Hand-over note after the visit to the car brand

The customer sells radio-controlled cars under its own name and has them made under contract. It needs a standard-size waterproof digital steering servo, with lead and plug but no arm, for its off-road cars and as a spare. Volume is 50,000 a year.

**What it must do**
- Turn a load of 20 kg at 10 mm from the shaft (20 kg cm, 1.96 N m) at 6 V. Full load lasts seconds; normal driving takes about a third.
- Swing 60° in 0.13 s unloaded, with 90° of commanded travel.
- Free play at the shaft under 1.5°.
- Survive a jammed wheel without burning out.
- IP66: the cars run in mud and get hosed down.

**What it must fit**
- Chassis opening 41 x 21 mm, with a relief for the lead at one end, 10 mm wide and 6 mm long.
- Four M3 screws in standard rubber sleeves (4.4 mm holes), spaced 48.5 x 10 mm. The shaft stands on the long centreline, 10 mm from the middle of that pattern, towards the lead.
- At most 50 mm from base to shaft tip.
- At most 80 g with lead.
- Standard 25-tooth arms on a 5.9 mm spline, held by an M3 screw.
- Receiver: 6.0 V, 5 A at most, 1 to 2 ms pulses. Three 0.64 mm square pins at 2.54 mm pitch, keyed on the signal side. Lead at least 240 mm.

**Price**
The brand will pay 10 dollars ex works. It compares us with cheap servos that strip their gears, so it wants the money spent on the gears.

**Who makes it**
Our own small-gear and moulding shop. It can't grind bores under 3 mm, and assembly is by hand at benches with small presses.

**Design reasoning**

**A ratio with little room on either side**

The load is 20 kg at 10 mm: 196 N on the arm and 1.96 N m at the shaft. The speed is 60° in 0.13 s, or 77 rpm. The supply stops at 5 A.

The opening lets me make the case 40.5 x 20.5 mm. A 17 mm motor in a 17.2 mm pocket then leaves 1.65 mm of wall on each side. A brushed can of that size runs at 20,500 rpm and stalls at 13 mN m and 5 A. Lead and bridge cut that to about 11.1 mN m and 4.3 A. A brushless motor would last longer, but its three-phase driver takes money that the 10 dollars should put into gears.

With 73% efficiency over four meshes, torque needs a ratio of at least 1.96 / (0.0111 x 0.73) = 242. Speed allows at most 20,500 / 77 = 266. I choose 45/9 x 49/11 x 35/10 x 33/10 = 257.

Three stages would need 6.4:1 each. On a ten-tooth pinion of module 0.5 that is a 32 mm wheel, too wide for a 21 mm opening. So there are four stages. Laid out in a row, their centres (8.1, 9, 9 and 10.75 mm) plus half a motor and half an output wheel come to 54 mm, against 41 mm. I fold the train: the first and third gears share a centre pin, and the second runs on an idler pin.

The idler pin lands almost over the motor's pinion, so it can't reach down into the floor. It stands in a short tower above that pinion, and the second wheel is a bell that drops over the tower.

**Teeth that survive a kerb**

At the last mesh, 1.96 N m on a pitch radius of 8.25 mm is 238 N. Over a 4.5 mm face at module 0.5, with a form factor near 0.5, the output wheel's tooth roots see about 210 MPa. Nylon is out. I cut the output gear in phosphor bronze, in one piece with its shaft and spline. Hardened steel would be stronger, but its bearing seats would need finishing after heat treatment. Its pinion is case-hardened 16MnCr5, and so are the third wheel and second pinion. The first pinion is 42CrMo4, and the first two wheels and the motor pinion are brass.

A pinion cut in one piece with its wheel leaves the hob no run-out. I make them separately and let each pinion's teeth run on as stubs through a broached bore in the wheel. The flanks carry the torque, so the press can be only 0.01 mm.

The pins are 1.99 mm, ground. Taking the tooth forces as points, the centre pin bends under 135 N x 6.8 mm, about 1,200 MPa. Mild steel would stay bent, so they are hardened 100Cr6. We can't grind the pinions' bores after hardening, so I ream them to 2.02 mm and accept the play. Brass bushes hold the centre pin at both ends and the idler pin at its top.

**Holding the shaft**

Two ball bearings of 6 x 13 x 3.5 mm stand 10.95 mm apart, one in a skirt under the output wheel and one in the top cover. Each is rated at 440 N static. The tooth force alone (238 / cos 25° = 262 N) puts 202 N on the lower and 60 N on the upper.

The arm is the harder case. Its 196 N acts well above the upper bearing, which then sees up to about 395 N. Where the arm's pull opposes the tooth force, the lower sees up to about 342 N. Smaller bearings, 7 x 13 x 3 mm below and 6 x 10 x 2.5 mm above, would make the servo 2.35 mm lower, but they would see up to about 335 and 425 N against ratings of 276 and 218 N.

The way in from below for a 13 mm upper bearing would cut into the two stop lugs, just where the stop pin has to meet them. So it goes in from above, onto a ledge, and a cap glued in over it holds the shaft's O-ring. Its seat and those of the pin bushes lie in opposite halves of the mould, which need locks to keep the gear centres. I keep the lugs: a pin in the output wheel, 6 mm from the axis, meets them a quarter turn to each side with 2.08 / 0.006 = 347 N at stall, and they protect the position sensor.

That sensor is a 5 kilohm potentiometer under the output gear, cheaper than a magnetic encoder. Its plastic flats are 2.0 mm in a 1.95 mm slot, so it follows the shaft without lost motion.

**Heat out, water out**

A jammed servo takes 6 V x 4.3 A = 26 W, some 22 W of it in the motor. In a closed plastic box that heat stays with the motor, so the middle of the case is aluminium and the motor stands in a close-fitting pocket. Eight seconds of stall is about 206 J, which would warm some 15 g of aluminium by about 15 K. The controller is to cut the drive then, or at 70 °C.

A zinc casting would do the same job, but 5.7 cm³ of zinc weighs 22 g more and breaks the 80 g limit. An extruded 6063 profile gives pocket, bay and screw channels in one section. We saw it, mill the ends, tap two holes and anodise it.

The covers, the shaft's cap and the deck that carries the gears are moulded PA6-GF30. At 50,000 a year the tools pay, and the ears, bosses, bearing seats and ribs come free. Deck and top cover locate in the same milled seat of the aluminium, the cover by four corner posts, so the gear centres don't depend on the seams.

The screw channels open to the inside, so the seam rings run outside them: 0.7 mm cord in a 0.52 mm deep groove, 26% squeeze. Each case screw has its own O-ring on a plain shank. Another O-ring runs on the shaft, in the cap over the upper bearing. At the lead, a TPE strain relief wedges in a notch and grips each 1.4 mm wire in its own 1.2 mm bore. The wires are 22 AWG. Over about 270 mm out and back they lose some 0.12 V at stall; 26 AWG would lose over 0.3 V.

**Stacking it by hand**

Wheels go onto pinions first. Bush, idler pin, potentiometer and motor join the deck, which is pressed into the case and held by two M1.6 screws. Centre pin, first gear, lower bearing, second gear, output gear and third gear then go in from above, in that order. The top cover follows with its two bushes, upper bearing, glued cap with O-ring, and seam ring.

Turned over, the servo takes the lower seam ring, then the board with its lead. The board is soldered to the motor's tabs in the open and varnished. The bottom cover closes over the strain relief, and four long screws clamp everything. The same four screws open it for service. The potentiometer's wires are bowed so that the board can lift once the tabs are unsoldered.

**Check against the brief**

- Torque: missed once the winding is warm. I estimate 11.1 mN m x 257 x 0.73 = 2.08 N m at stall, 6% to spare when cold; below 69% efficiency, or with the winding 18 K warmer, it would fall short. It needs a stronger motor, of lower resistance, held to 5 A by the controller.
- 20 kg at 10 mm: met at both bearings for a pull level with the shaft's tip. The upper sees up to about 395 N and the lower up to about 342 N, against 440 N static. A pull 2.5 mm higher reaches that, so the buyer must give the link's height. Missed at the flanks: 262 N presses the bronze to about 1,350 MPa, and it flows from some 700. The brass second wheel sees about 900. Both need hardened steel, with the output gear's seats finished afterwards.
- Speed: missed from rest. I estimate 462°/s after drag, which gives 0.13 s at steady speed with nothing to spare. From rest it takes longer, so the stronger motor must come with a lower ratio. Travel: met, 90° commanded, within 180° between stops.
- Free play: estimated at 0.8°, about 1° at worst; to be tested.
- Jammed wheel: to be tested, since the cut-out is firmware still to be written. The winding heats long before the case: its rise in eight seconds must be worked out from the motor's data. Normal driving, about 2.5 W in the motor, is to be tested for heat too. A runaway into the stops at full speed will dent a lug, so the lugs need steel faces.
- IP66: to be tested.
- Opening: met, 40.5 x 20.5 mm, with the strain relief 8.8 mm wide and 4.9 mm proud. Screw pattern and shaft position: met.
- Height: met, 46.8 mm.
- Mass: not shown yet. The pieces add up to about 73 g; with another 4 g allowed for the lead's wires that makes 77 g. The board's components, solder and grease are still to be added.
- Spline, arm screw and plug: met. Lead: met, about 270 mm. Pulses: open until the bare board has its parts and program. Current: met at stall, 4.3 A. A sudden reversal at full speed would draw more, so the firmware is to ramp it and keep within 5 A; that is to be tested.
- Price: not costed. The brushed motor, the potentiometer, plain pins in place of more ball bearings, and moulded covers serve it.

design.py (build123d, millimetres) builds the pieces and their assembly, and ends with product, the parts list, where each made piece names the folder of its shop programs. Its other words: bodies: what moves as one, the first standing still; joins: how the copies of a body hold; joints: a tree, each at 0 in the pose drawn; couples: gears, screws, belts and cables; cables: drawn only; order: each copy with the way it comes from, and how far; show: about six seconds of the product at work; stands: false if it is held, hung or bolted down; mounted: what a wall, door or bench holds; part_of: the larger machine; yearly: how many are made in a year; spec: the ratings, loads, sizes and flows of such a product; drives: what moves each axis; tools: tool points with their payload; tolerances: datums, sizes and fits that matter, by piece. Part 1 of 2:

FILE: design.py
"""Standard-size waterproof digital servo, 20 kg cm at 6 V, with its lead and plug.

Each piece is built with z along the output shaft and x along the case, the cable end at -x."""
import math

from build123d import *


# Case
CASE_L, CASE_R = 40.5, 1.0
CASE_W = 20.5
BOTTOM_H, MIDDLE_H = 6.0, 21.5
SEAM = BOTTOM_H + MIDDLE_H  # the upper seam above the base
SIDE_DRAFT, DRAFT, FIT_DRAFT = 2, 1, 0.5
WALL, INSIDE_R, LEAD_IN = 1.2, 0.4, 0.3
SCREW_X, SCREW_Y = 17.5, 7.5
SCREW_D, SCREW_L, SCREW_THREAD_L, SCREW_PITCH = 2.0, 30, 8, 0.6
SCREW_HEAD_D, SCREW_HEAD_H = 4.0, 1.2
SCREW_HOLE, SCREW_PILOT, SCREW_PILOT_TOP = 2.2, 1.6, 5.0

# Seals
SEAM_CORD, GROOVE_LAND, GROOVE_W, GROOVE_DEPTH = 0.7, 0.4, 0.9, 0.52
SHAFT_CORD, GLAND_D, GLAND_H = 0.8, 7.2, 1.1  # the shaft's O-ring lies in the shaft cap, on the plain journal
SCREW_CORD, SCREW_SEAL_D, SCREW_SEAL_DEPTH = 0.6, 2.9, 0.8  # at the inner end of each screw boss

# Gear bay: an octagon inside the seam ring, clear of the screws
BAY_INSET = GROOVE_LAND + GROOVE_W
BAY_CUT, BAY_R = 5.3, 2.5
SLIP = 0.05  # a side, where a moulding pilots in a seat
# Deck and top cover stand in one milled seat of the middle case: the deck is pressed in, and the cover's four corner posts push in beside it
DECK_PRESS, POST_PLAY = 0.02, 0.01  # a side
POST_W, POST_H, POST_EDGE, POST_CLEAR, POST_JAW = 4.3, 2.5, 0.2, 0.2, 0.4

# Gear train, from the motor to the output: module, pinion teeth, wheel teeth
STAGES = [(0.3, 9, 45), (0.3, 11, 49), (0.4, 10, 35), (0.5, 10, 33)]
# Pressure angle, shift and each gear's backlash in each stage: pinions are shifted out, wheels in. The last has stout teeth for the bronze wheel
TOOTH_FORMS = [(20, 0.4, 0.02), (20, 0.4, 0.02), (20, 0.4, 0.015), (25, 0.2, 0.01)]
CENTRES = [module * (pinion + wheel) / 2 for module, pinion, wheel in STAGES]
RATIOS = [wheel / pinion for _, pinion, wheel in STAGES]
OUTPUT_X = -10.0
CENTRE_X = OUTPUT_X + CENTRES[3]
IDLER_X = CENTRE_X + CENTRES[2]
MOTOR_X = CENTRE_X + CENTRES[0]
TRAVEL = 90
PAYLOAD, PAYLOAD_ARM = 20, 10  # kg, at this radius

# Levels in the gear bay, from the upper seam
DECK_Z, RIM_H, LEAST_WALL = -5.5, 1.5, 0.8
FLOOR_Z = DECK_Z + WALL
# Each pin's gears have three thrust gaps of end play in all. Faces that pass each other stay 0.2 apart with all of it taken up
THRUST_GAP, GEAR_GAP = 0.05, 0.4
BUSH_D, BUSH_L, BUSH_PROUD = 3.6, 1.8, 0.25
# The ground pins stand in reamed bushes; the pinions' bores are a reamer's step wider, since hardening and plating close them a little
PIN_BORE, PIN_PLAY, PINION_BORE, PIN_PRESS = 2.0, 0.01, 2.02, 0.02  # the last holds the idler pin in the deck
# Interference of the pinions' stub teeth in their wheels, of steel in nylon, and of the knurled bushes; play of a bearing's sliding ring
TOOTH_PRESS, NYLON_PRESS, KNURL_PRESS, RING_PLAY = 0.01, 0.03, 0.04, 0.01
MOTOR_PINION_Z, MOTOR_PINION_L, MOTOR_PINION_BORE = -3.7, 2.4, 1.485
FIRST_FACE, SECOND_FACE, THIRD_FACE, OUTPUT_FACE = 1.2, 1.5, 2.4, 4.5
# Each pinion's teeth run on as stubs through its wheel, and carry the torque by their flanks: diameter over the stubs, and the wheel's drilled bore
FIRST_SEAT, SECOND_SEAT, THIRD_SEAT = (3.5, 2.9), (4.2, 3.5), (5.0, 4.2)
FIRST_NOSE, SECOND_NOSE = (2.7, 0.15), (3.2, 0.25)  # plain thrust ends of two pinions: diameter, height
SECOND_HUB_D, SECOND_HUB_EDGE, SECOND_BELL_D, SECOND_BELL_H = 8.4, 0.5, 6.5, 3.8
EDGE = 0.15  # chamfer of the small turned pieces
DECK_BUSH_Z = DECK_Z + LEAST_WALL
FIRST_Z = DECK_BUSH_Z + BUSH_L + THRUST_GAP
SECOND_Z = FIRST_Z + FIRST_FACE + GEAR_GAP
THIRD_Z = SECOND_Z + SECOND_FACE + GEAR_GAP
OUTPUT_Z = THIRD_Z + 2 * THRUST_GAP
OUTPUT_TOP = OUTPUT_Z + OUTPUT_FACE
THIRD_WHEEL_Z = OUTPUT_TOP + GEAR_GAP
TRAIN_TOP = THIRD_WHEEL_Z + THIRD_FACE
SECOND_HUB_H = OUTPUT_TOP - SECOND_Z
SECOND_TOP = TRAIN_TOP + 3 * THRUST_GAP + SECOND_NOSE[1]
COVER_BUSHES = [(CENTRE_X, 0, TRAIN_TOP + THRUST_GAP), (IDLER_X, 0, SECOND_TOP + 2 * THRUST_GAP)]
CENTRE_PIN_L, IDLER_PIN_L, IDLER_PIN_Z = 14.5, 10.0, 0.2
# Held closer than the general tolerances: the moulded seats' position from the centre pin, the gears' runout, and the sizes (under, over) of seats and press fits
SEAT_POSITION, RUNOUT = 0.11, 0.02
BUSH_SEAT_BAND, IDLER_SEAT_BAND, MOTOR_SEAT_BAND = [-0.04, 0.04], [-0.025, 0.045], [-0.04, 0.08]
SPIGOT_BAND, UPPER_SEAT_BAND = [-0.06, 0.03], [-0.03, 0.07]
STUB_BAND, BROACHED_BAND = [-0.005, 0.02], [-0.008, 0.004]
SOCKET_PLACE = 0.01  # plus or minus, on each flank of the potentiometer's slot

# Output gear and its bearings (bore, outside, width). The ring in the nylon is pressed; the ring on the gear slides.
LOWER_BEARING, UPPER_BEARING = (6, 13, 3.5), (6, 13, 3.5)
LEDGE_Z, LEDGE_D = TRAIN_TOP + 0.7, 11.2  # the upper bearing goes in from above, and its outer ring stands on this ledge
LOWER_BEARING_Z, UPPER_BEARING_Z = SECOND_Z, LEDGE_Z + EDGE + LEAST_WALL
LOWER_SEAT, UPPER_SEAT = LOWER_BEARING[1] + RING_PLAY, UPPER_BEARING[1] - NYLON_PRESS
SPIGOT_D, JOURNAL_D = LOWER_BEARING[0] + NYLON_PRESS, UPPER_BEARING[0] - RING_PLAY
END_FLOAT = 0.1  # under the upper bearing's inner ring, so that closing the case never clamps the balls
RING_RELIEF = 0.2  # a shoulder touches one ring only
SHOULDER_D, SHOULDER_R = 6.6, 0.2
SKIRT_D, SKIRT_H = 14.8, OUTPUT_Z - LOWER_BEARING_Z  # holds the lower bearing below the teeth
GLAND_Z = UPPER_BEARING_Z + UPPER_BEARING[2]
# Horn seat: 25T standard servo spline, 5.9 mm, tapped M3. Its square vee flutes clear a horn's tooth tips from a bore of 5.3 mm
SPLINE_TEETH, SPLINE_D, SPLINE_ROOT_D = 25, 5.9, 5.2
SPLINE_Z, SPLINE_TOP, SPLINE_CHAMFER = 14.95, 19.25, 0.3
HORN_THREAD, HORN_PITCH, HORN_THREAD_L, HORN_DRILL_L = 3, 0.5, 6.0, 7.5
POT_FLATS, POT_PRESS = 2.0, 0.05  # across the flats of the potentiometer's plastic shaft, and their interference
SOCKET_W, SOCKET_L, SOCKET_DEPTH = POT_FLATS - POT_PRESS, 4.4, 2.1  # slot for the potentiometer's flats
SOCKET_Z = LOWER_BEARING_Z + LOWER_BEARING[2] + RING_RELIEF
STOP_D, STOP_L, STOP_WALL, STOP_R, STOP_DEPTH = 2, 5, 0.4, 6.0, 2.4
# The top cover's stop lugs: length behind the face, inner edge and root radius; then their core's distance from the face, length and inner edge
LUG_L, LUG_Y, LUG_R, LUG_CORE_X, LUG_CORE_L, LUG_CORE_Y = 7.5, 4.0, 1.2, 2.4, 1.6, 6.8

# Top cover, from the upper seam
SHOULDER_H, PLINTH_H, ROOF_H, BOSS_H, COLLAR_H = 9.0, 9.5, 11.6, 14.85, 15.15
ROOF_R, ROOF_EDGE, RAMP_X, PLINTH_X = 9.2, 1.8, 13.3, 19.3
BOSS_FOOT_D, BOSS_D, BOSS_EDGE = 16.2, 16.0, 0.3
CAP_D, COLLAR_FOOT_D, COLLAR_D, SHAFT_HOLE = 14.0, 8.6, 7.0, 6.2  # the shaft cap's seat in the boss, and the cap's collar
EAR_L, EAR_T, EAR_W = 53.5, 2.6, 18.5
# Standard servo mount: four holes, 48.5 x 10
MOUNT_L, MOUNT_W, MOUNT_D, MOUNT_GAP = 48.5, 10.0, 4.4, 2.6
GUSSET_T, GUSSET_H, GUSSET_L = 1.2, 0.9, 5.5
RIB_T = 0.9

# Bottom cover, from the base
BASE_T, BASE_EDGE, BOTTOM_INSET = 1.1, 0.4, 1.75
RECESS_R, RECESS_H = 2.2, 1.4
PILOT_X, PILOT_PITCH, PILOT_T, PILOT_H = -10.3, 3.6, 0.8, 1.0

# Middle case
CASE_WALL, CASE_CUT, WEB_T, DECK_BOSS = 1.7, 5.6, 0.9, 1.6  # the last reaches from each deck screw's axis
POCKET_OPEN_X, CHANNEL_GAP, DIE_R = 13.5, 1.4, 0.4

# Gear deck
DECK_BAND, DECK_TAPER, RIM_X = 2.5, 3, -5.0  # the straight band that grips the seat, the taper under it, and where the rim rises into the cover
PLATFORM_Z, PLATFORM_X, PEDESTAL_D, DECK_SHOULDER_D = -1.9, -3.6, 7.0, 7.4
TOWER_D, TOWER_STEP_Z, TOWER_TOP_D = 6.0, 0.1, 4.2
PINION_ROOM_D, GEAR_ROOM = 4.2, 0.25
DECK_SCREW_Y, DECK_SCREW_L, DECK_THREAD_L, DECK_DRILL_L = 6.0, 4, 4.0, 5.0
SPRUE_X, SPRUE_D = -3.0, 1.8  # under the floor, in the free room between potentiometer and motor pocket

# Motor
MOTOR_D, MOTOR_L, MOTOR_CAP_D, MOTOR_CAP_L = 17.0, 18.4, 16.4, 2.4
MOTOR_SHAFT, MOTOR_BOSS_D, MOTOR_BOSS_H, MOTOR_TAIL_H = 1.5, 4.8, 0.6, 1.2
SMALL_SCREW, SMALL_PITCH, SMALL_HEAD_D, SMALL_HEAD_H, SMALL_HOLE = 1.6, 0.35, 3.2, 1.3, 1.8  # of the motor and the deck
MOTOR_SCREW_L, MOTOR_SCREW_Y = 3, 5.5
TAB_Y, TAB_W, TAB_T, TAB_L = 5.2, 1.5, 0.3, 2.0
POCKET_D = MOTOR_D + 0.2

# Potentiometer
POT_W, POT_H, POT_BUSH_D, POT_BUSH_H, POT_SHAFT = 10.0, 4.5, 4.5, 3.5, 3.0
POT_LUG_Y, POT_LUG_PITCH, POT_LUG_L = -3.5, 2.5, 2.5

# Control board, from the base
BOARD_L, BOARD_W, BOARD_R, BOARD_T, BOARD_Z, BOARD_HOLE = 30.0, 15.2, 1.0, 0.8, 2.6, 5.2
BOARD_TOP = BOARD_Z + BOARD_T
LEAD_PAD_X, LEAD_PAD_PITCH, LEAD_HOLE = -12.8, 2.2, 1.0
POT_PADS = [(OUTPUT_X + 1.8 * k, -6.3) for k in (-1, 0, 1)]
POT_BOW_Y, POT_BOW_Z = 0, 10.0
POT_HOLE, TAB_SLOT = 0.6, (1.9, 0.7)

# Strain relief, lead and plug
WIRE_D, POT_WIRE_D, LEAD_Z = 1.4, 0.8, 4.1
FLANGE_T, FLANGE_H, FLANGE_RISE, BOOT_L, BOOT_H, BOOT_TAPER, RUBBER_EDGE = 1.2, 4.6, 0.2, 3.7, 2.9, 2, 0.3
FLANGE_W, BOOT_W, KEEPER_T, KEEPER_H = 8.8, 6.5, 1.0, 3.6
NOTCH_W, NOTCH_Z, NOTCH_TAPER = 7.4, 2.6, 10  # a wedge, this wide at the seam
RUBBER_SQUEEZE, WIRE_GRIP, WIRE_PITCH = 0.2, 0.2, 1.8
# Standard three-way servo plug with a key rib: 2.54 mm pitch, for 0.64 mm square pins
PLUG_L, PLUG_W, PLUG_T, PLUG_PITCH = 14.5, 7.9, 2.6, 2.54
KEY_W, KEY_T = 1.2, 0.9
WAY_W, WAY_H, LANCE_X, WINDOW_X, WINDOW_L, PLUG_NOSE = 1.9, 1.7, 6.0, 8.8, 2.0, 0.9
CONTACT_X, CONTACT_W, CONTACT_T = 1.5, 1.5, 0.2
PLUG_AT, PLUG_ANGLE = (53.1, -38.3), -107
LIFT = 4.3
# The lead's middle wire: x, y, z, and the ribbon's twist (0: flat, white on the left hand; 90: white on top)
LEAD_PATH = [(-28.5, 4.0, 14.1, 106), (-31.1, 5.6, 12.4, 108), (-32.2, 8.8, 9.5, 90), (-30.7, 12.0, 6.0, 66), (-26.6, 14.8, 3.0, 46),
             (-21.7, 16.6, 1.5, 25), (-10, 20.8, 1.0, -10), (2, 25.2, 1.9, -60), (13, 28.5, 2.1, -105), (22, 28.3, 1.8, -135), (27, 25.7, 1.8, -135),
             (32, 20.3, 1.8, -132), (35.1, 14.6, 2.0, -112), (35.4, 10.2, 2.1, -78), (32.8, 5.6, 2.0, -56), (27.8, 0.3, 2.7, -46), (21.7, -3.8, 3.3, -42),
             (11.3, -8.7, 2.3, -42), (-1.4, -14.8, 1.8, -48), (-9.4, -17.2, 1.8, -46), (-16.8, -17.6, 1.8, -44), (-20.4, -15.7, 2.0, -64),
             (-21.1, -12.4, 2.1, -108), (-18.2, -9.3, 1.8, -128), (-12, -6.9, 1.6, -140), (-0.2, -4.8, 1.2, -160), (12.8, -3.6, 0.8, -176),
             (20.5, -3.4, 0.7, -180), (31.9, -3.6, 1.0, -192), (42.3, -5.2, 1.6, -220), (48.5, -9.1, 2.0, -242), (53.3, -16.5, 2.1, -268),
             (55, -24.3, 1.9, -305)]
LEAD_FAN = (54.8, -32.2, 1.5, -340)  # where the wires part for the plug

UPWARD = (Align.CENTER, Align.CENTER, Align.MIN)
DOWNWARD = (Align.CENTER, Align.CENTER, Align.MAX)
SCREWS = [(sx * SCREW_X, sy * SCREW_Y) for sx in (-1, 1) for sy in (-1, 1)]
DECK_SCREWS = [(0, -DECK_SCREW_Y), (0, DECK_SCREW_Y)]


# ---------------------------------------------------------------- outlines

def case_outline(z, inset=0.0):
    with BuildSketch(Plane.XY.offset(z)) as outline:
        RectangleRounded(CASE_L - 2 * inset, CASE_W - 2 * inset, CASE_R)
    return outline.sketch


def bay_outline(z, inset=0.0, cut=BAY_CUT):
    """The octagon that the deck, its seat in the middle case and the top cover share."""
    with BuildSketch(Plane.XY.offset(z)) as outline:
        Rectangle(CASE_L - 2 * BAY_INSET, CASE_W - 2 * BAY_INSET)
        chamfer(outline.vertices(), cut)
        fillet(outline.vertices(), BAY_R)
        if inset:
            offset(amount=-inset)
    return outline.sketch


def seam_loop(z, inset):
    """A loop along the case's wall that turns about the four screws."""
    with BuildSketch(Plane.XY.offset(z)) as loop:
        RectangleRounded(CASE_L - 2 * inset, CASE_W - 2 * inset, CASE_L / 2 - SCREW_X - inset)
    return loop.sketch


def disc(x, y, z, d):
    with BuildSketch(Plane.XY.offset(z)) as spot:
        with Locations((x, y)):
            Circle(d / 2)
    return spot.sketch


def pads(z, places, length, width):
    with BuildSketch(Plane.XY.offset(z)) as spots:
        with Locations(*places):
            Rectangle(length, width)
    return spots.sketch


def corner_blocks(z0, z1, radius):
    """Four drafted blocks that run out over the case's corners, rounded about the screws."""
    reach = 4
    with BuildPart() as block:
        for z, r in ((z0, radius), (z1, radius - (z1 - z0) * math.tan(math.radians(DRAFT)))):
            with BuildSketch(Plane.XY.offset(z)):
                RectangleRounded(2 * r + reach, 2 * r + reach, r)
        loft()
    with BuildPart() as blocks:
        with GridLocations(2 * SCREW_X + reach, 2 * SCREW_Y + reach, 2, 2):
            add(block.part)
    return blocks.part


def tip_d(module, teeth, shift):
    return module * (teeth + 2 + 2 * shift)


def pinion_teeth(stage):
    (module, teeth, _), (angle, shift, backlash) = STAGES[stage], TOOTH_FORMS[stage]
    return module, teeth, shift, angle, backlash


def wheel_teeth(stage):
    (module, _, teeth), (angle, shift, backlash) = STAGES[stage], TOOTH_FORMS[stage]
    return module, teeth, -shift, angle, backlash


def gear_outline(z, module, teeth, shift, angle, backlash):
    """Involute spur teeth, the first of them on +x."""
    alpha = math.radians(angle)
    tip = tip_d(module, teeth, shift) / 2
    root, base = tip - 2.25 * module, module * teeth / 2 * math.cos(alpha)
    thickness = module * (math.pi / 2 + 2 * shift * math.tan(alpha)) - backlash
    foot = root + 0.25 * module  # the root is rounded below this
    start = max(foot, base)
    radii = [start + (tip - start) * (k / 4) ** 1.5 for k in range(5)]

    def point(radius, tooth, side):
        roll = math.acos(min(base / radius, 1))
        half = thickness / (module * teeth) + math.tan(alpha) - alpha - math.tan(roll) + roll
        turn = 2 * math.pi * tooth / teeth + side * half
        return radius * math.cos(turn), radius * math.sin(turn)

    with BuildLine() as tooth:
        for side in (-1, 1):
            Spline(*[point(r, 0, side) for r in radii])
            if foot < base:
                Line(point(foot, 0, side), point(base, 0, side))
        ThreePointArc(point(tip, 0, -1), point(tip, 0, 0), point(tip, 0, 1))
        ThreePointArc(point(foot, 0, 1), point(root, 0.5, 0), point(foot, 1, -1))
    with BuildSketch(Plane.XY.offset(z)) as outline:
        add(Face(Wire([edge.rotate(Axis.Z, 360 * k / teeth) for k in range(teeth) for edge in tooth.edges()])))
    return outline.sketch


def toothed_bore(stage, seat):
    """The broached bore of a wheel, which grips the stub teeth of that stage's pinion."""
    (*form, backlash), (stub_d, drill_d) = pinion_teeth(stage), seat
    with BuildSketch() as bore:
        add(gear_outline(0, *form, backlash + TOOTH_PRESS))
        Circle((stub_d - TOOTH_PRESS) / 2, mode=Mode.INTERSECT)
        Circle(drill_d / 2)
    return bore.sketch


def half_section(points):
    """The half section (radius, z) of a turned piece."""
    with BuildSketch(Plane.XZ) as half:
        with BuildLine():
            Polyline(*points, close=True)
        make_face()
    return half.sketch


def bore_section(d, length):
    """A through bore with a lead-in at both mouths."""
    return half_section([(0, 0), (d / 2 + EDGE, 0), (d / 2, EDGE), (d / 2, length - EDGE), (d / 2 + EDGE, length), (0, length)])


# ---------------------------------------------------------------- case

def roof():
    """The raised part of the top cover: round about the spline, with a ramp down to a plinth."""
    with BuildPart() as raised:
        with BuildSketch(Plane.XY.offset(SHOULDER_H)) as plan:
            with BuildLine():
                Polyline((OUTPUT_X, -ROOF_R), (PLINTH_X, -ROOF_R), (PLINTH_X, ROOF_R), (OUTPUT_X, ROOF_R))
                ThreePointArc((OUTPUT_X, ROOF_R), (OUTPUT_X - ROOF_R, 0), (OUTPUT_X, -ROOF_R))
            make_face()
            fillet(plan.vertices().group_by(Axis.X)[-1], ROOF_EDGE + 0.2)
        extrude(amount=ROOF_H - SHOULDER_H, taper=SIDE_DRAFT)
        fillet(raised.edges().group_by(Axis.Z)[-1], ROOF_EDGE)
        with BuildSketch(Plane.XZ) as ramp:
            foot = RAMP_X + ROOF_H - PLINTH_H
            with BuildLine():
                Polyline((0, ROOF_H), (RAMP_X, ROOF_H), (foot, PLINTH_H), (PLINTH_X - 0.4, PLINTH_H), (PLINTH_X + 0.1, SHOULDER_H),
                         (CASE_L, SHOULDER_H), (CASE_L, COLLAR_H), (0, COLLAR_H), close=True)
            make_face()
            fillet([v for v in ramp.vertices() if 0 < v.X < PLINTH_X], 0.6)
        extrude(amount=CASE_W, both=True, mode=Mode.SUBTRACT)
    return raised.part


def boss_section():
    """The half section of the bearing boss."""
    under = ROOF_H - WALL / 2
    with BuildSketch(Plane.XZ) as boss:
        with BuildLine():
            Polyline((0, under), (BOSS_FOOT_D / 2, under), (BOSS_D / 2, BOSS_H), (0, BOSS_H), close=True)
        make_face()
        fillet(boss.vertices().group_by(Axis.Y)[-1].sort_by(Axis.X)[-1], BOSS_EDGE)
    return boss.sketch


def top_cover_skin():
    with BuildPart() as skin:
        extrude(case_outline(0), SHOULDER_H, taper=SIDE_DRAFT)
        add(roof())
        # Bearing boss
        revolve(boss_section().moved(Pos(OUTPUT_X, 0)), Axis((OUTPUT_X, 0, 0), (0, 0, 1)))
        # Ears, each with two open-sided holes and a gusset
        with BuildSketch():
            RectangleRounded(EAR_L, EAR_W, CASE_R)
            with GridLocations(MOUNT_L, MOUNT_W, 2, 2):
                Circle(MOUNT_D / 2, mode=Mode.SUBTRACT)
            with GridLocations(EAR_L, MOUNT_W, 2, 2):
                Rectangle(EAR_L - MOUNT_L, MOUNT_GAP, mode=Mode.SUBTRACT)
        extrude(amount=EAR_T, taper=DRAFT)
        with BuildSketch(Plane.XZ):
            with Locations((0, EAR_T)):
                Trapezoid(CASE_L + 2 * GUSSET_L, GUSSET_H * 1.1, math.degrees(math.atan(GUSSET_H / GUSSET_L)), align=(Align.CENTER, Align.MIN))
        extrude(amount=GUSSET_T / 2, both=True)
    return skin.part


def stop_lugs():
    """The output's pin meets these a quarter turn to each side. Each fills the corner between bearing and third wheel, and runs out along the wall."""
    face, root = OUTPUT_X + STOP_D / 2 + SLIP, LEDGE_Z + EDGE
    with BuildPart() as lugs:
        with BuildSketch(Plane.XY.offset(THIRD_WHEEL_Z)):
            with Locations((face - LUG_R - EDGE, LUG_Y)):
                Rectangle(EDGE + LUG_R + LUG_L, CASE_W / 2 - LUG_Y, align=(Align.MIN, Align.MIN))
            with Locations((face + LUG_CORE_X, LUG_CORE_Y)):
                Rectangle(LUG_CORE_L, CASE_W, align=(Align.MIN, Align.MIN), mode=Mode.SUBTRACT)
            with Locations((OUTPUT_X, 0)):
                Circle(LEDGE_D / 2 - RING_RELIEF, mode=Mode.SUBTRACT)
            with Locations((CENTRE_X, 0)):
                Circle(tip_d(*wheel_teeth(2)[:3]) / 2 + GEAR_GAP, mode=Mode.SUBTRACT)
            mirror(about=Plane.XZ)
        extrude(amount=ROOF_H - THIRD_WHEEL_Z, taper=-FIT_DRAFT)
        # The face that the pin meets blends into the bearing's housing
        with BuildSketch(Plane.XZ) as track:
            lean, back = (root - THIRD_WHEEL_Z) * math.tan(math.radians(FIT_DRAFT)), face - LUG_L
            Polygon((back, THIRD_WHEEL_Z), (face, THIRD_WHEEL_Z), (face - lean, root), (back, root), align=None)
            fillet(track.vertices().group_by(Axis.Y)[-1].sort_by(Axis.X)[-1], LUG_R)
        extrude(amount=CASE_W, both=True, mode=Mode.SUBTRACT)
    return lugs.part


def top_cover_room():
    """The gear bay under the top cover, less its bosses and ribs."""
    ceiling, width = ROOF_H - WALL, 2 * (ROOF_R - WALL - 0.2)
    with BuildPart() as room:
        extrude(bay_outline(0), SHOULDER_H - WALL, taper=FIT_DRAFT)
        # Under the roof the room runs on past the second pinion, and follows the ramp down
        with BuildSketch(Plane.XY.offset(SHOULDER_H - WALL)):
            with Locations(((OUTPUT_X + CENTRE_X) / 2, 0)):
                SlotCenterToCenter(CENTRE_X - OUTPUT_X, width)
            with Locations((CENTRE_X, 0)):
                Rectangle(RAMP_X + WALL - CENTRE_X, width, align=(Align.MIN, Align.CENTER))
        extrude(amount=ROOF_H - SHOULDER_H, taper=DRAFT)
        fillet(room.edges().group_by(Axis.Z)[-1], INSIDE_R)
        with BuildSketch(Plane.XZ):
            crest, run = RAMP_X - WALL * math.tan(math.pi / 8), 2 * WALL
            Polygon((crest - WALL, ROOF_H), (crest + run, ceiling - run), (crest + run, ROOF_H), align=None)
        extrude(amount=CASE_W, both=True, mode=Mode.SUBTRACT)
        # Bearing housing, the bosses of both pin bushes, and the rib between them
        extrude(disc(OUTPUT_X, 0, LEDGE_Z + EDGE, CAP_D + 2 * WALL), ceiling, taper=-DRAFT, mode=Mode.SUBTRACT)
        for x, y, z in COVER_BUSHES:
            extrude(disc(x, y, z + BUSH_PROUD, BUSH_D + 2 * WALL), ceiling, taper=-DRAFT, mode=Mode.SUBTRACT)
        extrude(pads(SHOULDER_H, [((OUTPUT_X + IDLER_X) / 2, 0)], IDLER_X - OUTPUT_X, RIB_T), ceiling, taper=-FIT_DRAFT, mode=Mode.SUBTRACT)
        add(stop_lugs(), mode=Mode.SUBTRACT)
    return room.part


def corner_posts():
    """The top cover's four dowels: each fills a corner between the case's seat and the deck."""
    with BuildSketch(Plane.XY.offset(GROOVE_DEPTH)) as plan:
        add(seam_loop(0, BAY_INSET + POST_PLAY))
        add(bay_outline(0, -POST_PLAY), mode=Mode.SUBTRACT)
        Rectangle(CASE_L, CASE_W - 2 * (BAY_INSET + POST_W), mode=Mode.SUBTRACT)
        Rectangle(CASE_L - 2 * (BAY_INSET + POST_W), CASE_W, mode=Mode.SUBTRACT)
    with BuildPart() as posts:
        extrude(plan.sketch, GROOVE_DEPTH + POST_H, dir=(0, 0, -1), taper=FIT_DRAFT)
        chamfer(posts.edges().group_by(Axis.Z)[0], POST_EDGE)
        # Below the seam each screw's hole is a channel, open toward the corner, where a wall would be too thin to fill
        with BuildSketch():
            with GridLocations(2 * (SCREW_X - POST_JAW) + POST_W, 2 * (SCREW_Y - POST_JAW) + POST_W, 2, 2):
                Rectangle(POST_W, POST_W)
        extrude(amount=-POST_H, taper=-FIT_DRAFT, mode=Mode.SUBTRACT)
    return posts.part


def make_top_cover():
    bearing_r = UPPER_SEAT / 2
    with BuildPart() as cover:
        add(top_cover_skin())
        add(top_cover_room(), mode=Mode.SUBTRACT)
        # Rebate of the seam ring, which is stretched round the posts
        extrude(seam_loop(0, GROOVE_LAND), GROOVE_DEPTH, mode=Mode.SUBTRACT)
        add(corner_posts())
        # From above: the shaft cap's seat, then the bearing's with its lead-in, down to the ledge
        seat = half_section([(0, LEDGE_Z), (LEDGE_D / 2, LEDGE_Z), (LEDGE_D / 2, UPPER_BEARING_Z), (bearing_r, UPPER_BEARING_Z), (bearing_r, GLAND_Z - LEAD_IN),
                             (bearing_r + EDGE, GLAND_Z), (CAP_D / 2, GLAND_Z), (CAP_D / 2, COLLAR_H), (0, COLLAR_H)])
        revolve(seat.moved(Pos(OUTPUT_X, 0)), Axis((OUTPUT_X, 0, 0), (0, 0, 1)), mode=Mode.SUBTRACT)
        with Locations(*COVER_BUSHES):
            Cylinder(BUSH_D / 2, BUSH_L, align=UPWARD, mode=Mode.SUBTRACT)
            Cone(BUSH_D / 2 + LEAD_IN, BUSH_D / 2, 2 * BUSH_PROUD, align=UPWARD, mode=Mode.SUBTRACT)
        with Locations(*[(x, y, -POST_H) for x, y in SCREWS]):
            Cylinder(SCREW_PILOT / 2, POST_H + SCREW_PILOT_TOP, align=UPWARD, mode=Mode.SUBTRACT)
            Cone(SCREW_PILOT / 2 + 0.1, SCREW_PILOT / 2, LEAD_IN, align=UPWARD, mode=Mode.SUBTRACT)
    return cover.part


def make_shaft_cap():
    """Glued into the top cover over the upper bearing, with the gland of the shaft's O-ring. Origin in the middle of its underside."""
    outside, rim, gland_r, relief = CAP_D / 2 - SLIP, UPPER_BEARING[1] / 2, GLAND_D / 2, RING_RELIEF / 2
    top, collar = BOSS_H - GLAND_Z, COLLAR_H - GLAND_Z
    with BuildPart() as cap:
        revolve(half_section([(rim, 0), (outside, 0), (outside, top), (COLLAR_FOOT_D / 2, top), (COLLAR_D / 2, collar), (SHAFT_HOLE / 2, collar),
                              (SHAFT_HOLE / 2, GLAND_H), (gland_r, GLAND_H), (gland_r, relief + EDGE), (gland_r + EDGE, relief), (rim, relief)]), Axis.Z)
    return cap.part


def case_profile(pocket_d):
    """The extruded section: a motor pocket, a bay for the electronics and four open screw channels."""
    with BuildSketch() as web:  # runs round the motor's pocket, with a boss at each side for a deck screw
        with Locations((POCKET_OPEN_X, 0)):
            Rectangle(POCKET_OPEN_X + DECK_BOSS, CASE_W, align=(Align.MAX, Align.CENTER))
        Rectangle(CASE_L, 2 * (DECK_SCREW_Y - DECK_BOSS), mode=Mode.SUBTRACT)
        with Locations((MOTOR_X, 0)):
            Circle(POCKET_D / 2 + WEB_T)
        with Locations((POCKET_OPEN_X, 0)):
            Rectangle(CASE_L, CASE_W, align=(Align.MIN, Align.CENTER), mode=Mode.SUBTRACT)
    with BuildSketch() as voids:
        Rectangle(CASE_L - 2 * CASE_WALL, CASE_W - 2 * CASE_WALL)
        chamfer(voids.vertices(), CASE_CUT)
        add(web.sketch, mode=Mode.SUBTRACT)
        for x, y in SCREWS:
            with Locations(Location((x, y), math.degrees(math.atan2(-math.copysign(1, y), -math.copysign(1, x))))):
                Circle(SCREW_HOLE / 2)
                Rectangle(3, CHANNEL_GAP, align=(Align.MIN, Align.CENTER))
        fillet(voids.vertices(), DIE_R)
        with Locations((MOTOR_X, 0)):
            Circle(pocket_d / 2)
    with BuildSketch() as profile:
        add(case_outline(0))
        add(voids.sketch, mode=Mode.SUBTRACT)
    return profile.sketch


def make_middle_case():
    """Origin on the lower seam."""
    seat, core = MIDDLE_H + DECK_Z, SMALL_SCREW - SMALL_PITCH
    with BuildPart() as case:
        extrude(case_profile(POCKET_D), MIDDLE_H)
        extrude(case_profile(POCKET_D) & seam_loop(0, BAY_INSET), GROOVE_DEPTH, dir=(0, 0, -1))  # lip that holds the lower seam ring
        extrude(bay_outline(seat), -DECK_Z, mode=Mode.SUBTRACT)  # seat of the deck
        extrude(seam_loop(MIDDLE_H, BAY_INSET), -POST_H - POST_CLEAR, mode=Mode.SUBTRACT)  # its corners, for the top cover's posts
        with Locations((MOTOR_X, 0, seat)):
            Cone(POCKET_D / 2, POCKET_D / 2 + LEAD_IN, LEAD_IN, align=DOWNWARD, mode=Mode.SUBTRACT)
        with Locations(*[(x, y, seat) for x, y in DECK_SCREWS]):
            Cylinder(SMALL_SCREW / 2, DECK_THREAD_L, align=DOWNWARD, mode=Mode.SUBTRACT)
            Cylinder(core / 2, DECK_DRILL_L, align=DOWNWARD, mode=Mode.SUBTRACT)
    return case.part


def bottom_cover_skin():
    with BuildPart() as skin:
        extrude(case_outline(BOTTOM_H), BOTTOM_H, dir=(0, 0, -1), taper=SIDE_DRAFT)
        fillet(skin.edges().group_by(Axis.Z)[0], BASE_EDGE)
        add(corner_blocks(0, RECESS_H, RECESS_R), mode=Mode.SUBTRACT)
    return skin.part


def notch_section(x, squeeze=0.0):
    """The wedge in the bottom cover's end wall, or the rubber neck that it squeezes. It looks along +x."""
    with BuildSketch(Plane.YZ.offset(x)) as wedge:
        with Locations(Location((0, BOTTOM_H + squeeze), 180)):
            Trapezoid(NOTCH_W + 2 * squeeze, BOTTOM_H - NOTCH_Z + 2 * squeeze, 90 - NOTCH_TAPER, align=(Align.CENTER, Align.MIN))
        fillet(wedge.vertices().group_by(Axis.Y)[0], INSIDE_R + squeeze)
    return wedge.sketch


def make_bottom_cover():
    side, end, ledge = CASE_W / 2 - BOTTOM_INSET, CASE_L / 2 - BOTTOM_INSET, BOTTOM_H - GROOVE_DEPTH
    with BuildPart() as room:
        extrude(case_outline(BOTTOM_H, BOTTOM_INSET), BOTTOM_H - BASE_T, dir=(0, 0, -1), taper=DRAFT)
        fillet(room.edges().group_by(Axis.Z)[0], INSIDE_R)
        add(corner_blocks(BASE_T, BOARD_Z, RECESS_R + BASE_T), mode=Mode.SUBTRACT)  # ledges for the board
        add(corner_blocks(BOARD_Z, BOTTOM_H, RECESS_R), mode=Mode.SUBTRACT)  # screw bosses
    with BuildPart() as cover:
        add(bottom_cover_skin())
        add(room.part, mode=Mode.SUBTRACT)
        extrude(seam_loop(BOTTOM_H, GROOVE_LAND), -GROOVE_DEPTH, mode=Mode.SUBTRACT)  # rebate for the seam ring and the case's lip
        # Three pairs of ribs stand proud and pilot in the middle case
        pair = (-PILOT_PITCH / 2, PILOT_PITCH / 2)
        ribs = [(PILOT_X + step, y * (side - PILOT_T / 2)) for y in (-1, 1) for step in pair] + [(end - PILOT_T / 2, step) for step in pair]
        extrude(pads(ledge, ribs, PILOT_T, PILOT_T), ledge - BASE_T, dir=(0, 0, -1), taper=-DRAFT)
        extrude(pads(ledge, ribs, PILOT_T, PILOT_T), PILOT_H, taper=5)
        extrude(notch_section(-CASE_L / 2), BOTTOM_INSET + 0.5, mode=Mode.SUBTRACT)
        # Each screw's head bears on the full face of its recess; its O-ring lies at the other end of the boss
        with Locations(*[(x, y, ledge) for x, y in SCREWS]):
            Cylinder(SCREW_HOLE / 2, ledge, align=DOWNWARD, mode=Mode.SUBTRACT)
            Cylinder(SCREW_SEAL_D / 2, SCREW_SEAL_DEPTH, align=DOWNWARD, mode=Mode.SUBTRACT)
    return cover.part


def deck_outline(z, inset=0.0):
    """Tight on the sides and ends of the seat, and just clear of the top cover's posts."""
    return bay_outline(z, inset - DECK_PRESS, BAY_CUT + 2 * DECK_PRESS)


def deck_pockets():
    """What is cored into the deck from below: the hollow under the platform, and rooms for the potentiometer's bush and the motor's nose."""
    under = PLATFORM_Z - WALL
    with BuildPart() as pockets:
        with BuildSketch(Plane.XY.offset(under)):
            add(bay_outline(0, WALL + INSIDE_R))
            with Locations((PLATFORM_X - WALL, 0)):
                Rectangle(CASE_L, CASE_W, align=(Align.MIN, Align.CENTER), mode=Mode.SUBTRACT)
            with Locations((OUTPUT_X, 0)):
                Circle(PEDESTAL_D / 2, mode=Mode.SUBTRACT)
                Rectangle(CASE_L, WALL, mode=Mode.SUBTRACT)
                Rectangle(WALL, CASE_W, mode=Mode.SUBTRACT)
                Rectangle(CASE_L, PEDESTAL_D - WALL, align=(Align.MIN, Align.CENTER), mode=Mode.SUBTRACT)
            # A full wall round the first wheel's well keeps the gears' grease off the potentiometer and the board
            with Locations((CENTRE_X, 0)):
                Circle(well_d() / 2 + WALL, mode=Mode.SUBTRACT)
        extrude(amount=under - DECK_Z, dir=(0, 0, -1), taper=-DRAFT)
        with Locations((OUTPUT_X, 0, DECK_Z)):
            Cylinder(POT_BUSH_D / 2 + SLIP, POT_BUSH_H + 0.2, align=UPWARD)
            Cylinder(POT_SHAFT / 2 + 0.1, SOCKET_Z - DECK_Z, align=UPWARD)
        with Locations((MOTOR_X, 0, DECK_Z)):
            Cylinder(MOTOR_BOSS_D / 2 + SLIP / 2, MOTOR_BOSS_H + SLIP, align=UPWARD)
        extrude(disc(MOTOR_X, 0, DECK_Z, PINION_ROOM_D), MOTOR_PINION_Z + MOTOR_PINION_L + GEAR_ROOM - DECK_Z, taper=DRAFT)
        with Locations((MOTOR_X, -MOTOR_SCREW_Y, DECK_Z), (MOTOR_X, MOTOR_SCREW_Y, DECK_Z)):
            Cylinder(SMALL_HOLE / 2, WALL, align=UPWARD)
        with Locations(*[(x, y, DECK_Z) for x, y in DECK_SCREWS]):
            Cylinder(SMALL_HOLE / 2, LEAST_WALL, align=UPWARD)
    return pockets.part


def deck_tray():
    """The hollow of the deck from above: deep at the motor's end, shallow over the platform, with sunk seats for the screws and the bush."""
    with BuildPart() as tray:
        extrude(bay_outline(RIM_H, SLIP + RIB_T), RIM_H - FLOOR_Z, dir=(0, 0, -1), taper=FIT_DRAFT)
        fillet(tray.edges().group_by(Axis.Z)[0], INSIDE_R)
        extrude(pads(PLATFORM_Z, [(PLATFORM_X - CASE_L / 2, 0)], CASE_L, CASE_W), PLATFORM_Z - DECK_Z, dir=(0, 0, -1), taper=-DRAFT, mode=Mode.SUBTRACT)
        add(first_wheel_well(PLATFORM_Z))
        with Locations(*[(x, y, DECK_Z + LEAST_WALL) for x, y in DECK_SCREWS]):
            Cylinder(SMALL_HEAD_D / 2 + 0.1, WALL, align=UPWARD)
        with Locations((CENTRE_X, 0, DECK_BUSH_Z)):
            Cylinder(BUSH_D / 2, BUSH_L, align=UPWARD)
    return tray.part


def well_d():
    return tip_d(*wheel_teeth(0)[:3]) + GEAR_ROOM + EDGE


def first_wheel_well(top):
    with BuildPart() as well:
        extrude(disc(CENTRE_X, 0, FLOOR_Z, well_d()), top - FLOOR_Z, taper=-FIT_DRAFT)
    return well.part


def make_gear_deck():
    end = CASE_L / 2 - BAY_INSET - RIB_T / 2
    tower_top, bush_top = SECOND_Z + SECOND_BELL_H - THRUST_GAP, DECK_BUSH_Z + BUSH_L
    with BuildPart() as towers:
        # The idler pin stands over the motor's pinion
        extrude(disc(MOTOR_X, 0, FLOOR_Z, PINION_ROOM_D + 2 * WALL), SECOND_Z - GEAR_GAP - FLOOR_Z, taper=DRAFT)
        extrude(disc(IDLER_X, 0, FLOOR_Z, TOWER_D), TOWER_STEP_Z - FLOOR_Z, taper=DRAFT)
        extrude(disc(IDLER_X, 0, TOWER_STEP_Z, TOWER_TOP_D), tower_top - TOWER_STEP_Z, taper=DRAFT)
        with Locations((IDLER_X, 0, IDLER_PIN_Z)):
            Cylinder((PIN_BORE - PIN_PLAY - PIN_PRESS) / 2, IDLER_PIN_L, align=UPWARD, mode=Mode.SUBTRACT)
        with Locations((IDLER_X, 0, tower_top)):
            Cone(PIN_BORE / 2 - 0.1, PIN_BORE / 2 + 0.2, 0.4, align=DOWNWARD, mode=Mode.SUBTRACT)
        extrude(pads(FLOOR_Z, [((IDLER_X + end) / 2, 0)], end - IDLER_X, RIB_T), SECOND_Z - GEAR_GAP - FLOOR_Z, taper=FIT_DRAFT)
        # Shoulder of the lower bearing, straight on the platform
        extrude(disc(OUTPUT_X, 0, PLATFORM_Z, DECK_SHOULDER_D), LOWER_BEARING_Z - PLATFORM_Z, taper=DRAFT)
        add(first_wheel_well(tower_top), mode=Mode.SUBTRACT)
    with BuildPart() as spigot:
        extrude(disc(OUTPUT_X, 0, LOWER_BEARING_Z, SPIGOT_D), LOWER_BEARING[2] - 0.1)
        chamfer(spigot.edges().group_by(Axis.Z)[-1], LEAD_IN)
    with BuildPart() as rim:  # rises into the top cover where the output wheel leaves room, and backs the seam ring
        extrude(bay_outline(0, SLIP), RIM_H, taper=FIT_DRAFT)
        chamfer(rim.edges().group_by(Axis.Z)[-1], LEAD_IN)
        extrude(pads(0, [(RIM_X - CASE_L / 2, 0)], CASE_L, 2 * CASE_W), RIM_H, taper=-DECK_TAPER, mode=Mode.SUBTRACT)
    with BuildPart() as deck:
        extrude(deck_outline(-DECK_BAND), DECK_BAND)
        extrude(deck_outline(-DECK_BAND), -DECK_BAND - DECK_Z, dir=(0, 0, -1), taper=DECK_TAPER)
        chamfer(deck.edges().group_by(Axis.Z)[0], LEAD_IN)
        add(rim.part)
        add(deck_tray(), mode=Mode.SUBTRACT)
        add([towers.part, spigot.part])
        # Boss of the centre bush
        extrude(disc(CENTRE_X, 0, FLOOR_Z, BUSH_D + 2 * WALL), bush_top - BUSH_PROUD - FLOOR_Z, taper=DRAFT)
        with Locations((CENTRE_X, 0, bush_top)):
            Cylinder(BUSH_D / 2, BUSH_L, align=DOWNWARD, mode=Mode.SUBTRACT)
            Cone(BUSH_D / 2, BUSH_D / 2 + LEAD_IN, 2 * BUSH_PROUD, align=DOWNWARD, mode=Mode.SUBTRACT)
        add(deck_pockets(), mode=Mode.SUBTRACT)
        # Two cheeks on the platform's ribs keep the potentiometer from turning
        cheeks = [(OUTPUT_X, y * (POT_W + RIB_T + 2 * SLIP) / 2) for y in (-1, 1)]
        extrude(pads(PLATFORM_Z - WALL, cheeks, POT_W / 2, RIB_T), PLATFORM_Z - WALL - DECK_Z + POT_H / 2, dir=(0, 0, -1), taper=FIT_DRAFT)
        # Stub of the sprue, clipped level with the cheeks
        extrude(disc(SPRUE_X, 0, DECK_Z, SPRUE_D), POT_H / 2, dir=(0, 0, -1), taper=DRAFT)
    return deck.part


def wire_ways(x):
    """The ribbon is split here: each wire is gripped and sealed all round in a bore of its own."""
    with BuildSketch(Plane.YZ.offset(x)) as ways:
        with GridLocations(WIRE_PITCH, 0, 3, 1):
            Circle((WIRE_D - WIRE_GRIP) / 2)
    return ways.sketch


def make_strain_relief():
    """Origin on the lead's axis, at the case's end wall."""
    ledge, neck = BOTTOM_H - GROOVE_DEPTH - LEAD_Z, BOTTOM_INSET + 0.1
    with BuildPart() as keeper:  # lies behind the wall
        with BuildSketch(Plane.YZ.offset(neck)):
            with Locations((0, ledge - SLIP)):
                RectangleRounded(FLANGE_W, KEEPER_H, 0.5, align=(Align.CENTER, Align.MAX))
        extrude(amount=KEEPER_T)
    with BuildPart() as relief:
        with BuildSketch(Plane.YZ):
            with Locations((0, FLANGE_RISE)):
                RectangleRounded(FLANGE_W, FLANGE_H, 0.5)
        extrude(amount=-FLANGE_T)
        fillet(relief.edges().group_by(Axis.X)[0], RUBBER_EDGE)
        with BuildSketch(Plane.YZ.offset(-FLANGE_T)):
            RectangleRounded(BOOT_W, BOOT_H, 0.9)
        extrude(amount=-BOOT_L, taper=BOOT_TAPER)
        fillet(relief.edges().group_by(Axis.X)[0], RUBBER_EDGE)
        # The neck is squeezed in the notch, and against the middle case's land, seam ring and lip
        extrude(notch_section(0, RUBBER_SQUEEZE).moved(Pos(0, 0, -LEAD_Z)), neck)
        with Locations((GROOVE_LAND, 0, ledge)):
            Box(GROOVE_W, FLANGE_W, 1, align=(Align.MIN, Align.CENTER, Align.MIN), mode=Mode.SUBTRACT)
        with Locations((BAY_INSET, 0, ledge + RUBBER_SQUEEZE)):
            Box(neck, FLANGE_W, 1, align=(Align.MIN, Align.CENTER, Align.MIN), mode=Mode.SUBTRACT)
        add(keeper.part)
        extrude(wire_ways(neck + KEEPER_T), -(BOOT_L + FLANGE_T + neck + KEEPER_T), mode=Mode.SUBTRACT)
    return relief.part


# ---------------------------------------------------------------- gear train

def output_section():
    """The turned outline of the output gear above its wheel, from the wheel's underside."""
    shoulder, seat, spline = SHOULDER_D / 2, JOURNAL_D / 2, SPLINE_D / 2
    points = [(shoulder, OUTPUT_TOP), (shoulder, UPPER_BEARING_Z - END_FLOAT), (seat, UPPER_BEARING_Z - END_FLOAT), (seat, SPLINE_Z - LEAD_IN),
              (spline, SPLINE_Z), (spline, SPLINE_TOP - SPLINE_CHAMFER), (spline - SPLINE_CHAMFER, SPLINE_TOP)]
    return [(r, z - OUTPUT_Z) for r, z in points]


def spline_flute():
    """One vee of the spline, on +x, rising from z = 0; below that it runs out as a half cone."""
    root, reach = SPLINE_ROOT_D / 2, (JOURNAL_D - SPLINE_ROOT_D) / 2 + SLIP
    with BuildPart() as flute:
        with BuildSketch():
            Polygon((root, 0), (root + reach, -reach), (root + reach, reach), align=None)
        extrude(amount=SPLINE_TOP - SPLINE_Z)
        with BuildSketch():
            Polygon((root, 0), (root + reach, -reach), (root + reach, 0), align=None)
        revolve(axis=Axis.X, revolution_arc=180)
    return flute.part


def make_output_gear():
    seat, seat_top, ring = LOWER_SEAT / 2, LOWER_BEARING[2] - SKIRT_H, ring_wall(LOWER_BEARING)
    top = SPLINE_TOP - OUTPUT_Z
    with BuildPart() as gear:
        extrude(gear_outline(0, *wheel_teeth(3)), OUTPUT_FACE)
        revolve(half_section([(0, OUTPUT_FACE), *output_section(), (0, top)]), Axis.Z)
        fillet(gear.edges().filter_by_position(Axis.Z, OUTPUT_FACE, OUTPUT_FACE).sort_by(SortBy.LENGTH)[-1], SHOULDER_R)
        Cylinder(SKIRT_D / 2, SKIRT_H, align=DOWNWARD)
        with Locations((0, 0, SPLINE_Z - OUTPUT_Z)):
            with PolarLocations(0, SPLINE_TEETH):
                add(spline_flute(), mode=Mode.SUBTRACT)
        # Seat of the lower bearing, slot for the potentiometer, hole of the stop pin
        revolve(half_section([(0, -SKIRT_H), (seat + LEAD_IN, -SKIRT_H), (seat, LEAD_IN - SKIRT_H), (seat, seat_top), (seat - ring, seat_top),
                              (seat - ring, seat_top + RING_RELIEF), (0, seat_top + RING_RELIEF)]), Axis.Z, mode=Mode.SUBTRACT)
        with BuildSketch(Plane.XY.offset(SOCKET_Z - OUTPUT_Z)):
            SlotOverall(SOCKET_L, SOCKET_W)
        extrude(amount=SOCKET_DEPTH, mode=Mode.SUBTRACT)
        with Locations((-STOP_R, 0, OUTPUT_FACE)):
            Cylinder(STOP_D / 2, STOP_DEPTH, align=DOWNWARD, mode=Mode.SUBTRACT)
        # Thread of the horn screw
        core = (HORN_THREAD - HORN_PITCH) / 2
        revolve(half_section([(0, top), (HORN_THREAD / 2 + EDGE, top), (HORN_THREAD / 2, top - EDGE), (HORN_THREAD / 2, top - HORN_THREAD_L), (core, top - HORN_THREAD_L),
                              (core, top - HORN_DRILL_L), (0, top - HORN_DRILL_L - 0.6 * core)]), Axis.Z, mode=Mode.SUBTRACT)
    return gear.part


def pinion(stage, face, seat_d, seat_l, nose=None):
    """A steel pinion that runs on its pin. Its full teeth stand on z = 0; below them they are turned down to stubs for the wheel."""
    seat, outside = seat_d / 2, tip_d(*pinion_teeth(stage)[:3])
    with BuildPart() as part:
        extrude(gear_outline(-seat_l, *pinion_teeth(stage)), seat_l + face)
        revolve(half_section([(outside, 0), (seat, 0), (seat, 2 * EDGE - seat_l), (seat - EDGE / 2, -seat_l), (outside, -seat_l)]), Axis.Z, mode=Mode.SUBTRACT)
        if nose:
            extrude(disc(0, 0, face, nose[0]), nose[1])
        Hole(PINION_BORE / 2)
    return part.part


# Each pinion: stage, length of the full teeth, diameter and length of the stubs, thrust nose
FIRST_PINION = (1, THIRD_Z - THRUST_GAP - FIRST_NOSE[1] - FIRST_Z - FIRST_FACE, FIRST_SEAT[0], FIRST_FACE, FIRST_NOSE)
SECOND_PINION = (2, SECOND_TOP - SECOND_NOSE[1] - OUTPUT_TOP, SECOND_SEAT[0], SECOND_HUB_H - SECOND_BELL_H, SECOND_NOSE)
THIRD_PINION = (3, THIRD_WHEEL_Z - THIRD_Z, THIRD_SEAT[0], THIRD_FACE, None)


def make_first_pinion():
    return pinion(*FIRST_PINION)


def make_second_pinion():
    return pinion(*SECOND_PINION)


def make_third_pinion():
    return pinion(*THIRD_PINION)

def plain_wheel(stage, face, seat):
    with BuildPart() as wheel:
        extrude(gear_outline(0, *wheel_teeth(stage)), face)
        revolve(bore_section(seat[1], face), Axis.Z, mode=Mode.SUBTRACT)
        extrude(toothed_bore(stage + 1, seat), face, mode=Mode.SUBTRACT)
    return wheel.part


def make_first_wheel():
    return plain_wheel(0, FIRST_FACE, FIRST_SEAT)


def make_third_wheel():
    return plain_wheel(2, THIRD_FACE, THIRD_SEAT)


def make_second_wheel():
    """A bell that reaches down over the deck's tower."""
    with BuildPart() as wheel:
        extrude(gear_outline(0, *wheel_teeth(1)), SECOND_FACE)
        Cylinder(SECOND_HUB_D / 2, SECOND_HUB_H, align=UPWARD)
        chamfer(wheel.edges().group_by(Axis.Z)[-1], SECOND_HUB_EDGE)
        Cylinder(SECOND_BELL_D / 2, SECOND_BELL_H, align=UPWARD, mode=Mode.SUBTRACT)
        with Locations((0, 0, SECOND_HUB_H)):
            CounterSinkHole(SECOND_SEAT[1] / 2, SECOND_SEAT[1] / 2 + EDGE, counter_sink_angle=90)
        extrude(toothed_bore(2, SECOND_SEAT), SECOND_HUB_H, mode=Mode.SUBTRACT)
    return wheel.part


def make_motor_pinion():
    with BuildPart() as part:
        extrude(gear_outline(0, *pinion_teeth(0)), MOTOR_PINION_L)
        Hole(MOTOR_PINION_BORE / 2)
    return part.part


def gear_pin(length):
    with BuildPart() as pin:
        Cylinder((PIN_BORE - PIN_PLAY) / 2, length, align=UPWARD)
        chamfer(pin.edges().filter_by(GeomType.CIRCLE), EDGE)
    return pin.part


def make_centre_pin():
    return gear_pin(CENTRE_PIN_L)


def make_idler_pin():
    return gear_pin(IDLER_PIN_L)


def make_pin_bush():
    """Knurled outside."""
    with BuildPart() as bush:
        Cylinder((BUSH_D + KNURL_PRESS) / 2, BUSH_L, align=UPWARD)
        chamfer(bush.edges().group_by(Axis.Z)[0], 2 * EDGE)
        revolve(bore_section(PIN_BORE, BUSH_L), Axis.Z, mode=Mode.SUBTRACT)
    return bush.part


# ---------------------------------------------------------------- board

def make_control_board():
    """Bare board: the motor's rear bearing and tabs pass through it."""
    with BuildPart() as board:
        with BuildSketch():
            RectangleRounded(BOARD_L, BOARD_W, BOARD_R)
            with Locations((MOTOR_X, 0)):
                Circle(BOARD_HOLE / 2, mode=Mode.SUBTRACT)
            with Locations((MOTOR_X, -TAB_Y), (MOTOR_X, TAB_Y)):
                SlotOverall(*TAB_SLOT, mode=Mode.SUBTRACT)
            with Locations(*[(LEAD_PAD_X, k * LEAD_PAD_PITCH) for k in (-1, 0, 1)]):
                Circle(LEAD_HOLE / 2, mode=Mode.SUBTRACT)
            with Locations(*POT_PADS):
                Circle(POT_HOLE / 2, mode=Mode.SUBTRACT)
        extrude(amount=BOARD_T)
    return board.part


# ---------------------------------------------------------------- bought parts

def make_motor():
    """Origin in the middle of the front face."""
    with BuildPart() as motor:
        Cylinder(MOTOR_D / 2, MOTOR_L - MOTOR_CAP_L, align=DOWNWARD)
        fillet(motor.edges().group_by(Axis.Z)[-1], 0.7)
        with Locations((0, 0, MOTOR_CAP_L - MOTOR_L)):
            Cylinder(MOTOR_CAP_D / 2, MOTOR_CAP_L, align=DOWNWARD)
        Cylinder(MOTOR_BOSS_D / 2, MOTOR_BOSS_H, align=UPWARD)
        with Locations((0, 0, -MOTOR_L)):
            Cylinder(MOTOR_BOSS_D / 2, MOTOR_TAIL_H, align=DOWNWARD)
            with GridLocations(0, 2 * TAB_Y, 1, 2):
                Box(TAB_W, TAB_T, TAB_L, align=DOWNWARD)
        with Locations((0, 0, MOTOR_BOSS_H)):
            Hole(MOTOR_SHAFT / 2 + 0.02, MOTOR_L)
        with GridLocations(0, 2 * MOTOR_SCREW_Y, 1, 2):
            Hole(SMALL_SCREW / 2, MOTOR_SCREW_L)
    return motor.part


def make_motor_shaft():
    with BuildPart() as shaft:
        with Locations((0, 0, MOTOR_PINION_Z + MOTOR_PINION_L - DECK_Z)):
            Cylinder(MOTOR_SHAFT / 2, MOTOR_PINION_Z + MOTOR_PINION_L - DECK_Z + MOTOR_L - 1, align=DOWNWARD)
        chamfer(shaft.edges().group_by(Axis.Z)[-1], EDGE)
    return shaft.part


def make_potentiometer():
    """Origin in the middle of the face that lies on the deck."""
    with BuildPart() as pot:
        Box(POT_W, POT_W, POT_H, align=DOWNWARD)
        chamfer(pot.edges().filter_by(Axis.Z), 1.0)
        Cylinder(POT_BUSH_D / 2, POT_BUSH_H, align=UPWARD)
        chamfer(pot.edges().group_by(Axis.Z)[-1], 0.3)
        with Locations((0, 0, POT_BUSH_H)):
            Hole(POT_SHAFT / 2 + 0.02, POT_BUSH_H + POT_H - 1)
        with Locations(*[(k * POT_LUG_PITCH, POT_LUG_Y, -POT_H) for k in (-1, 0, 1)]):
            Box(1.2, TAB_T, POT_LUG_L, align=DOWNWARD)
    return pot.part


def make_potentiometer_shaft():
    top, flat_l = SOCKET_Z + SOCKET_DEPTH - 0.3 - DECK_Z, SOCKET_DEPTH
    with BuildPart() as shaft:
        with Locations((0, 0, top)):
            Cylinder(POT_SHAFT / 2, top + POT_H - 1.2, align=DOWNWARD)
            with GridLocations(0, POT_FLATS + 1, 1, 2):
                Box(POT_SHAFT, 1, flat_l, align=DOWNWARD, mode=Mode.SUBTRACT)
        chamfer(shaft.edges().group_by(Axis.Z)[-1], 0.3)
    return shaft.part


def ring_wall(size):
    return (size[1] - size[0]) / 8


def bearing_ring(size, outer):
    """One ring of an open miniature bearing, which runs in the gears' grease; cage and balls go with the outer one."""
    (bore, outside, width), wall = size, ring_wall(size)
    split = bore / 2 + wall
    with BuildPart() as ring:
        if outer:
            r = outside / 2
            revolve(half_section([(split + 0.03, 0.3), (r - wall, 0.3), (r - wall, 0), (r - 0.1, 0), (r, 0.1), (r, width - 0.1), (r - 0.1, width),
                                  (r - wall, width), (r - wall, width - 0.3), (split + 0.03, width - 0.3)]), Axis.Z)
        else:
            r = bore / 2
            revolve(half_section([(r + 0.1, 0), (split, 0), (split, width), (r + 0.1, width), (r, width - 0.1), (r, 0.1)]), Axis.Z)
    return ring.part


def make_stop_pin():
    """A slotted spring pin, as it sits in its hole."""
    with BuildPart() as pin:
        Cylinder(STOP_D / 2, STOP_L, align=UPWARD)
        chamfer(pin.edges().filter_by(GeomType.CIRCLE), EDGE)
        Hole(STOP_D / 2 - STOP_WALL)
        Box(STOP_D, STOP_WALL / 2, STOP_L, align=(Align.MIN, Align.CENTER, Align.MIN), mode=Mode.SUBTRACT)
    return pin.part


def pan_screw(d, length, head_d, head_h):
    """Cross-recessed pan head; origin under the head."""
    with BuildPart() as screw:
        Cylinder(head_d / 2, head_h, align=UPWARD)
        fillet(screw.edges().group_by(Axis.Z)[-1], head_h / 2)
        Cylinder(d / 2, length, align=DOWNWARD)
        chamfer(screw.edges().group_by(Axis.Z)[0], 0.12 * d)
        for plane in (Plane.XZ, Plane.YZ):
            with BuildSketch(plane):
                Polygon((-0.1 * d, 0.25 * head_h), (0.1 * d, 0.25 * head_h), (0.5 * d, head_h), (-0.5 * d, head_h), align=None)
            extrude(amount=0.12 * d, both=True, mode=Mode.SUBTRACT)
    return screw.part


def make_case_screw():
    return pan_screw(SCREW_D, SCREW_L, SCREW_HEAD_D, SCREW_HEAD_H)


def make_motor_screw():
    return pan_screw(SMALL_SCREW, MOTOR_SCREW_L, SMALL_HEAD_D, SMALL_HEAD_H)


def make_deck_screw():
    return pan_screw(SMALL_SCREW, DECK_SCREW_L, SMALL_HEAD_D, SMALL_HEAD_H)


def o_ring(bore, cord):
    with BuildPart() as ring:
        Torus((bore + cord) / 2, cord / 2)
    return ring.part


def make_seam_ring():
    """A round O-ring as it lies in its groove."""
    path = seam_loop(0, GROOVE_LAND + GROOVE_W / 2).wire()
    with BuildPart() as ring:
        with BuildSketch(Plane(path @ 0, z_dir=path % 0)):
            Circle(SEAM_CORD / 2)
        sweep(path=path)
    return ring.part
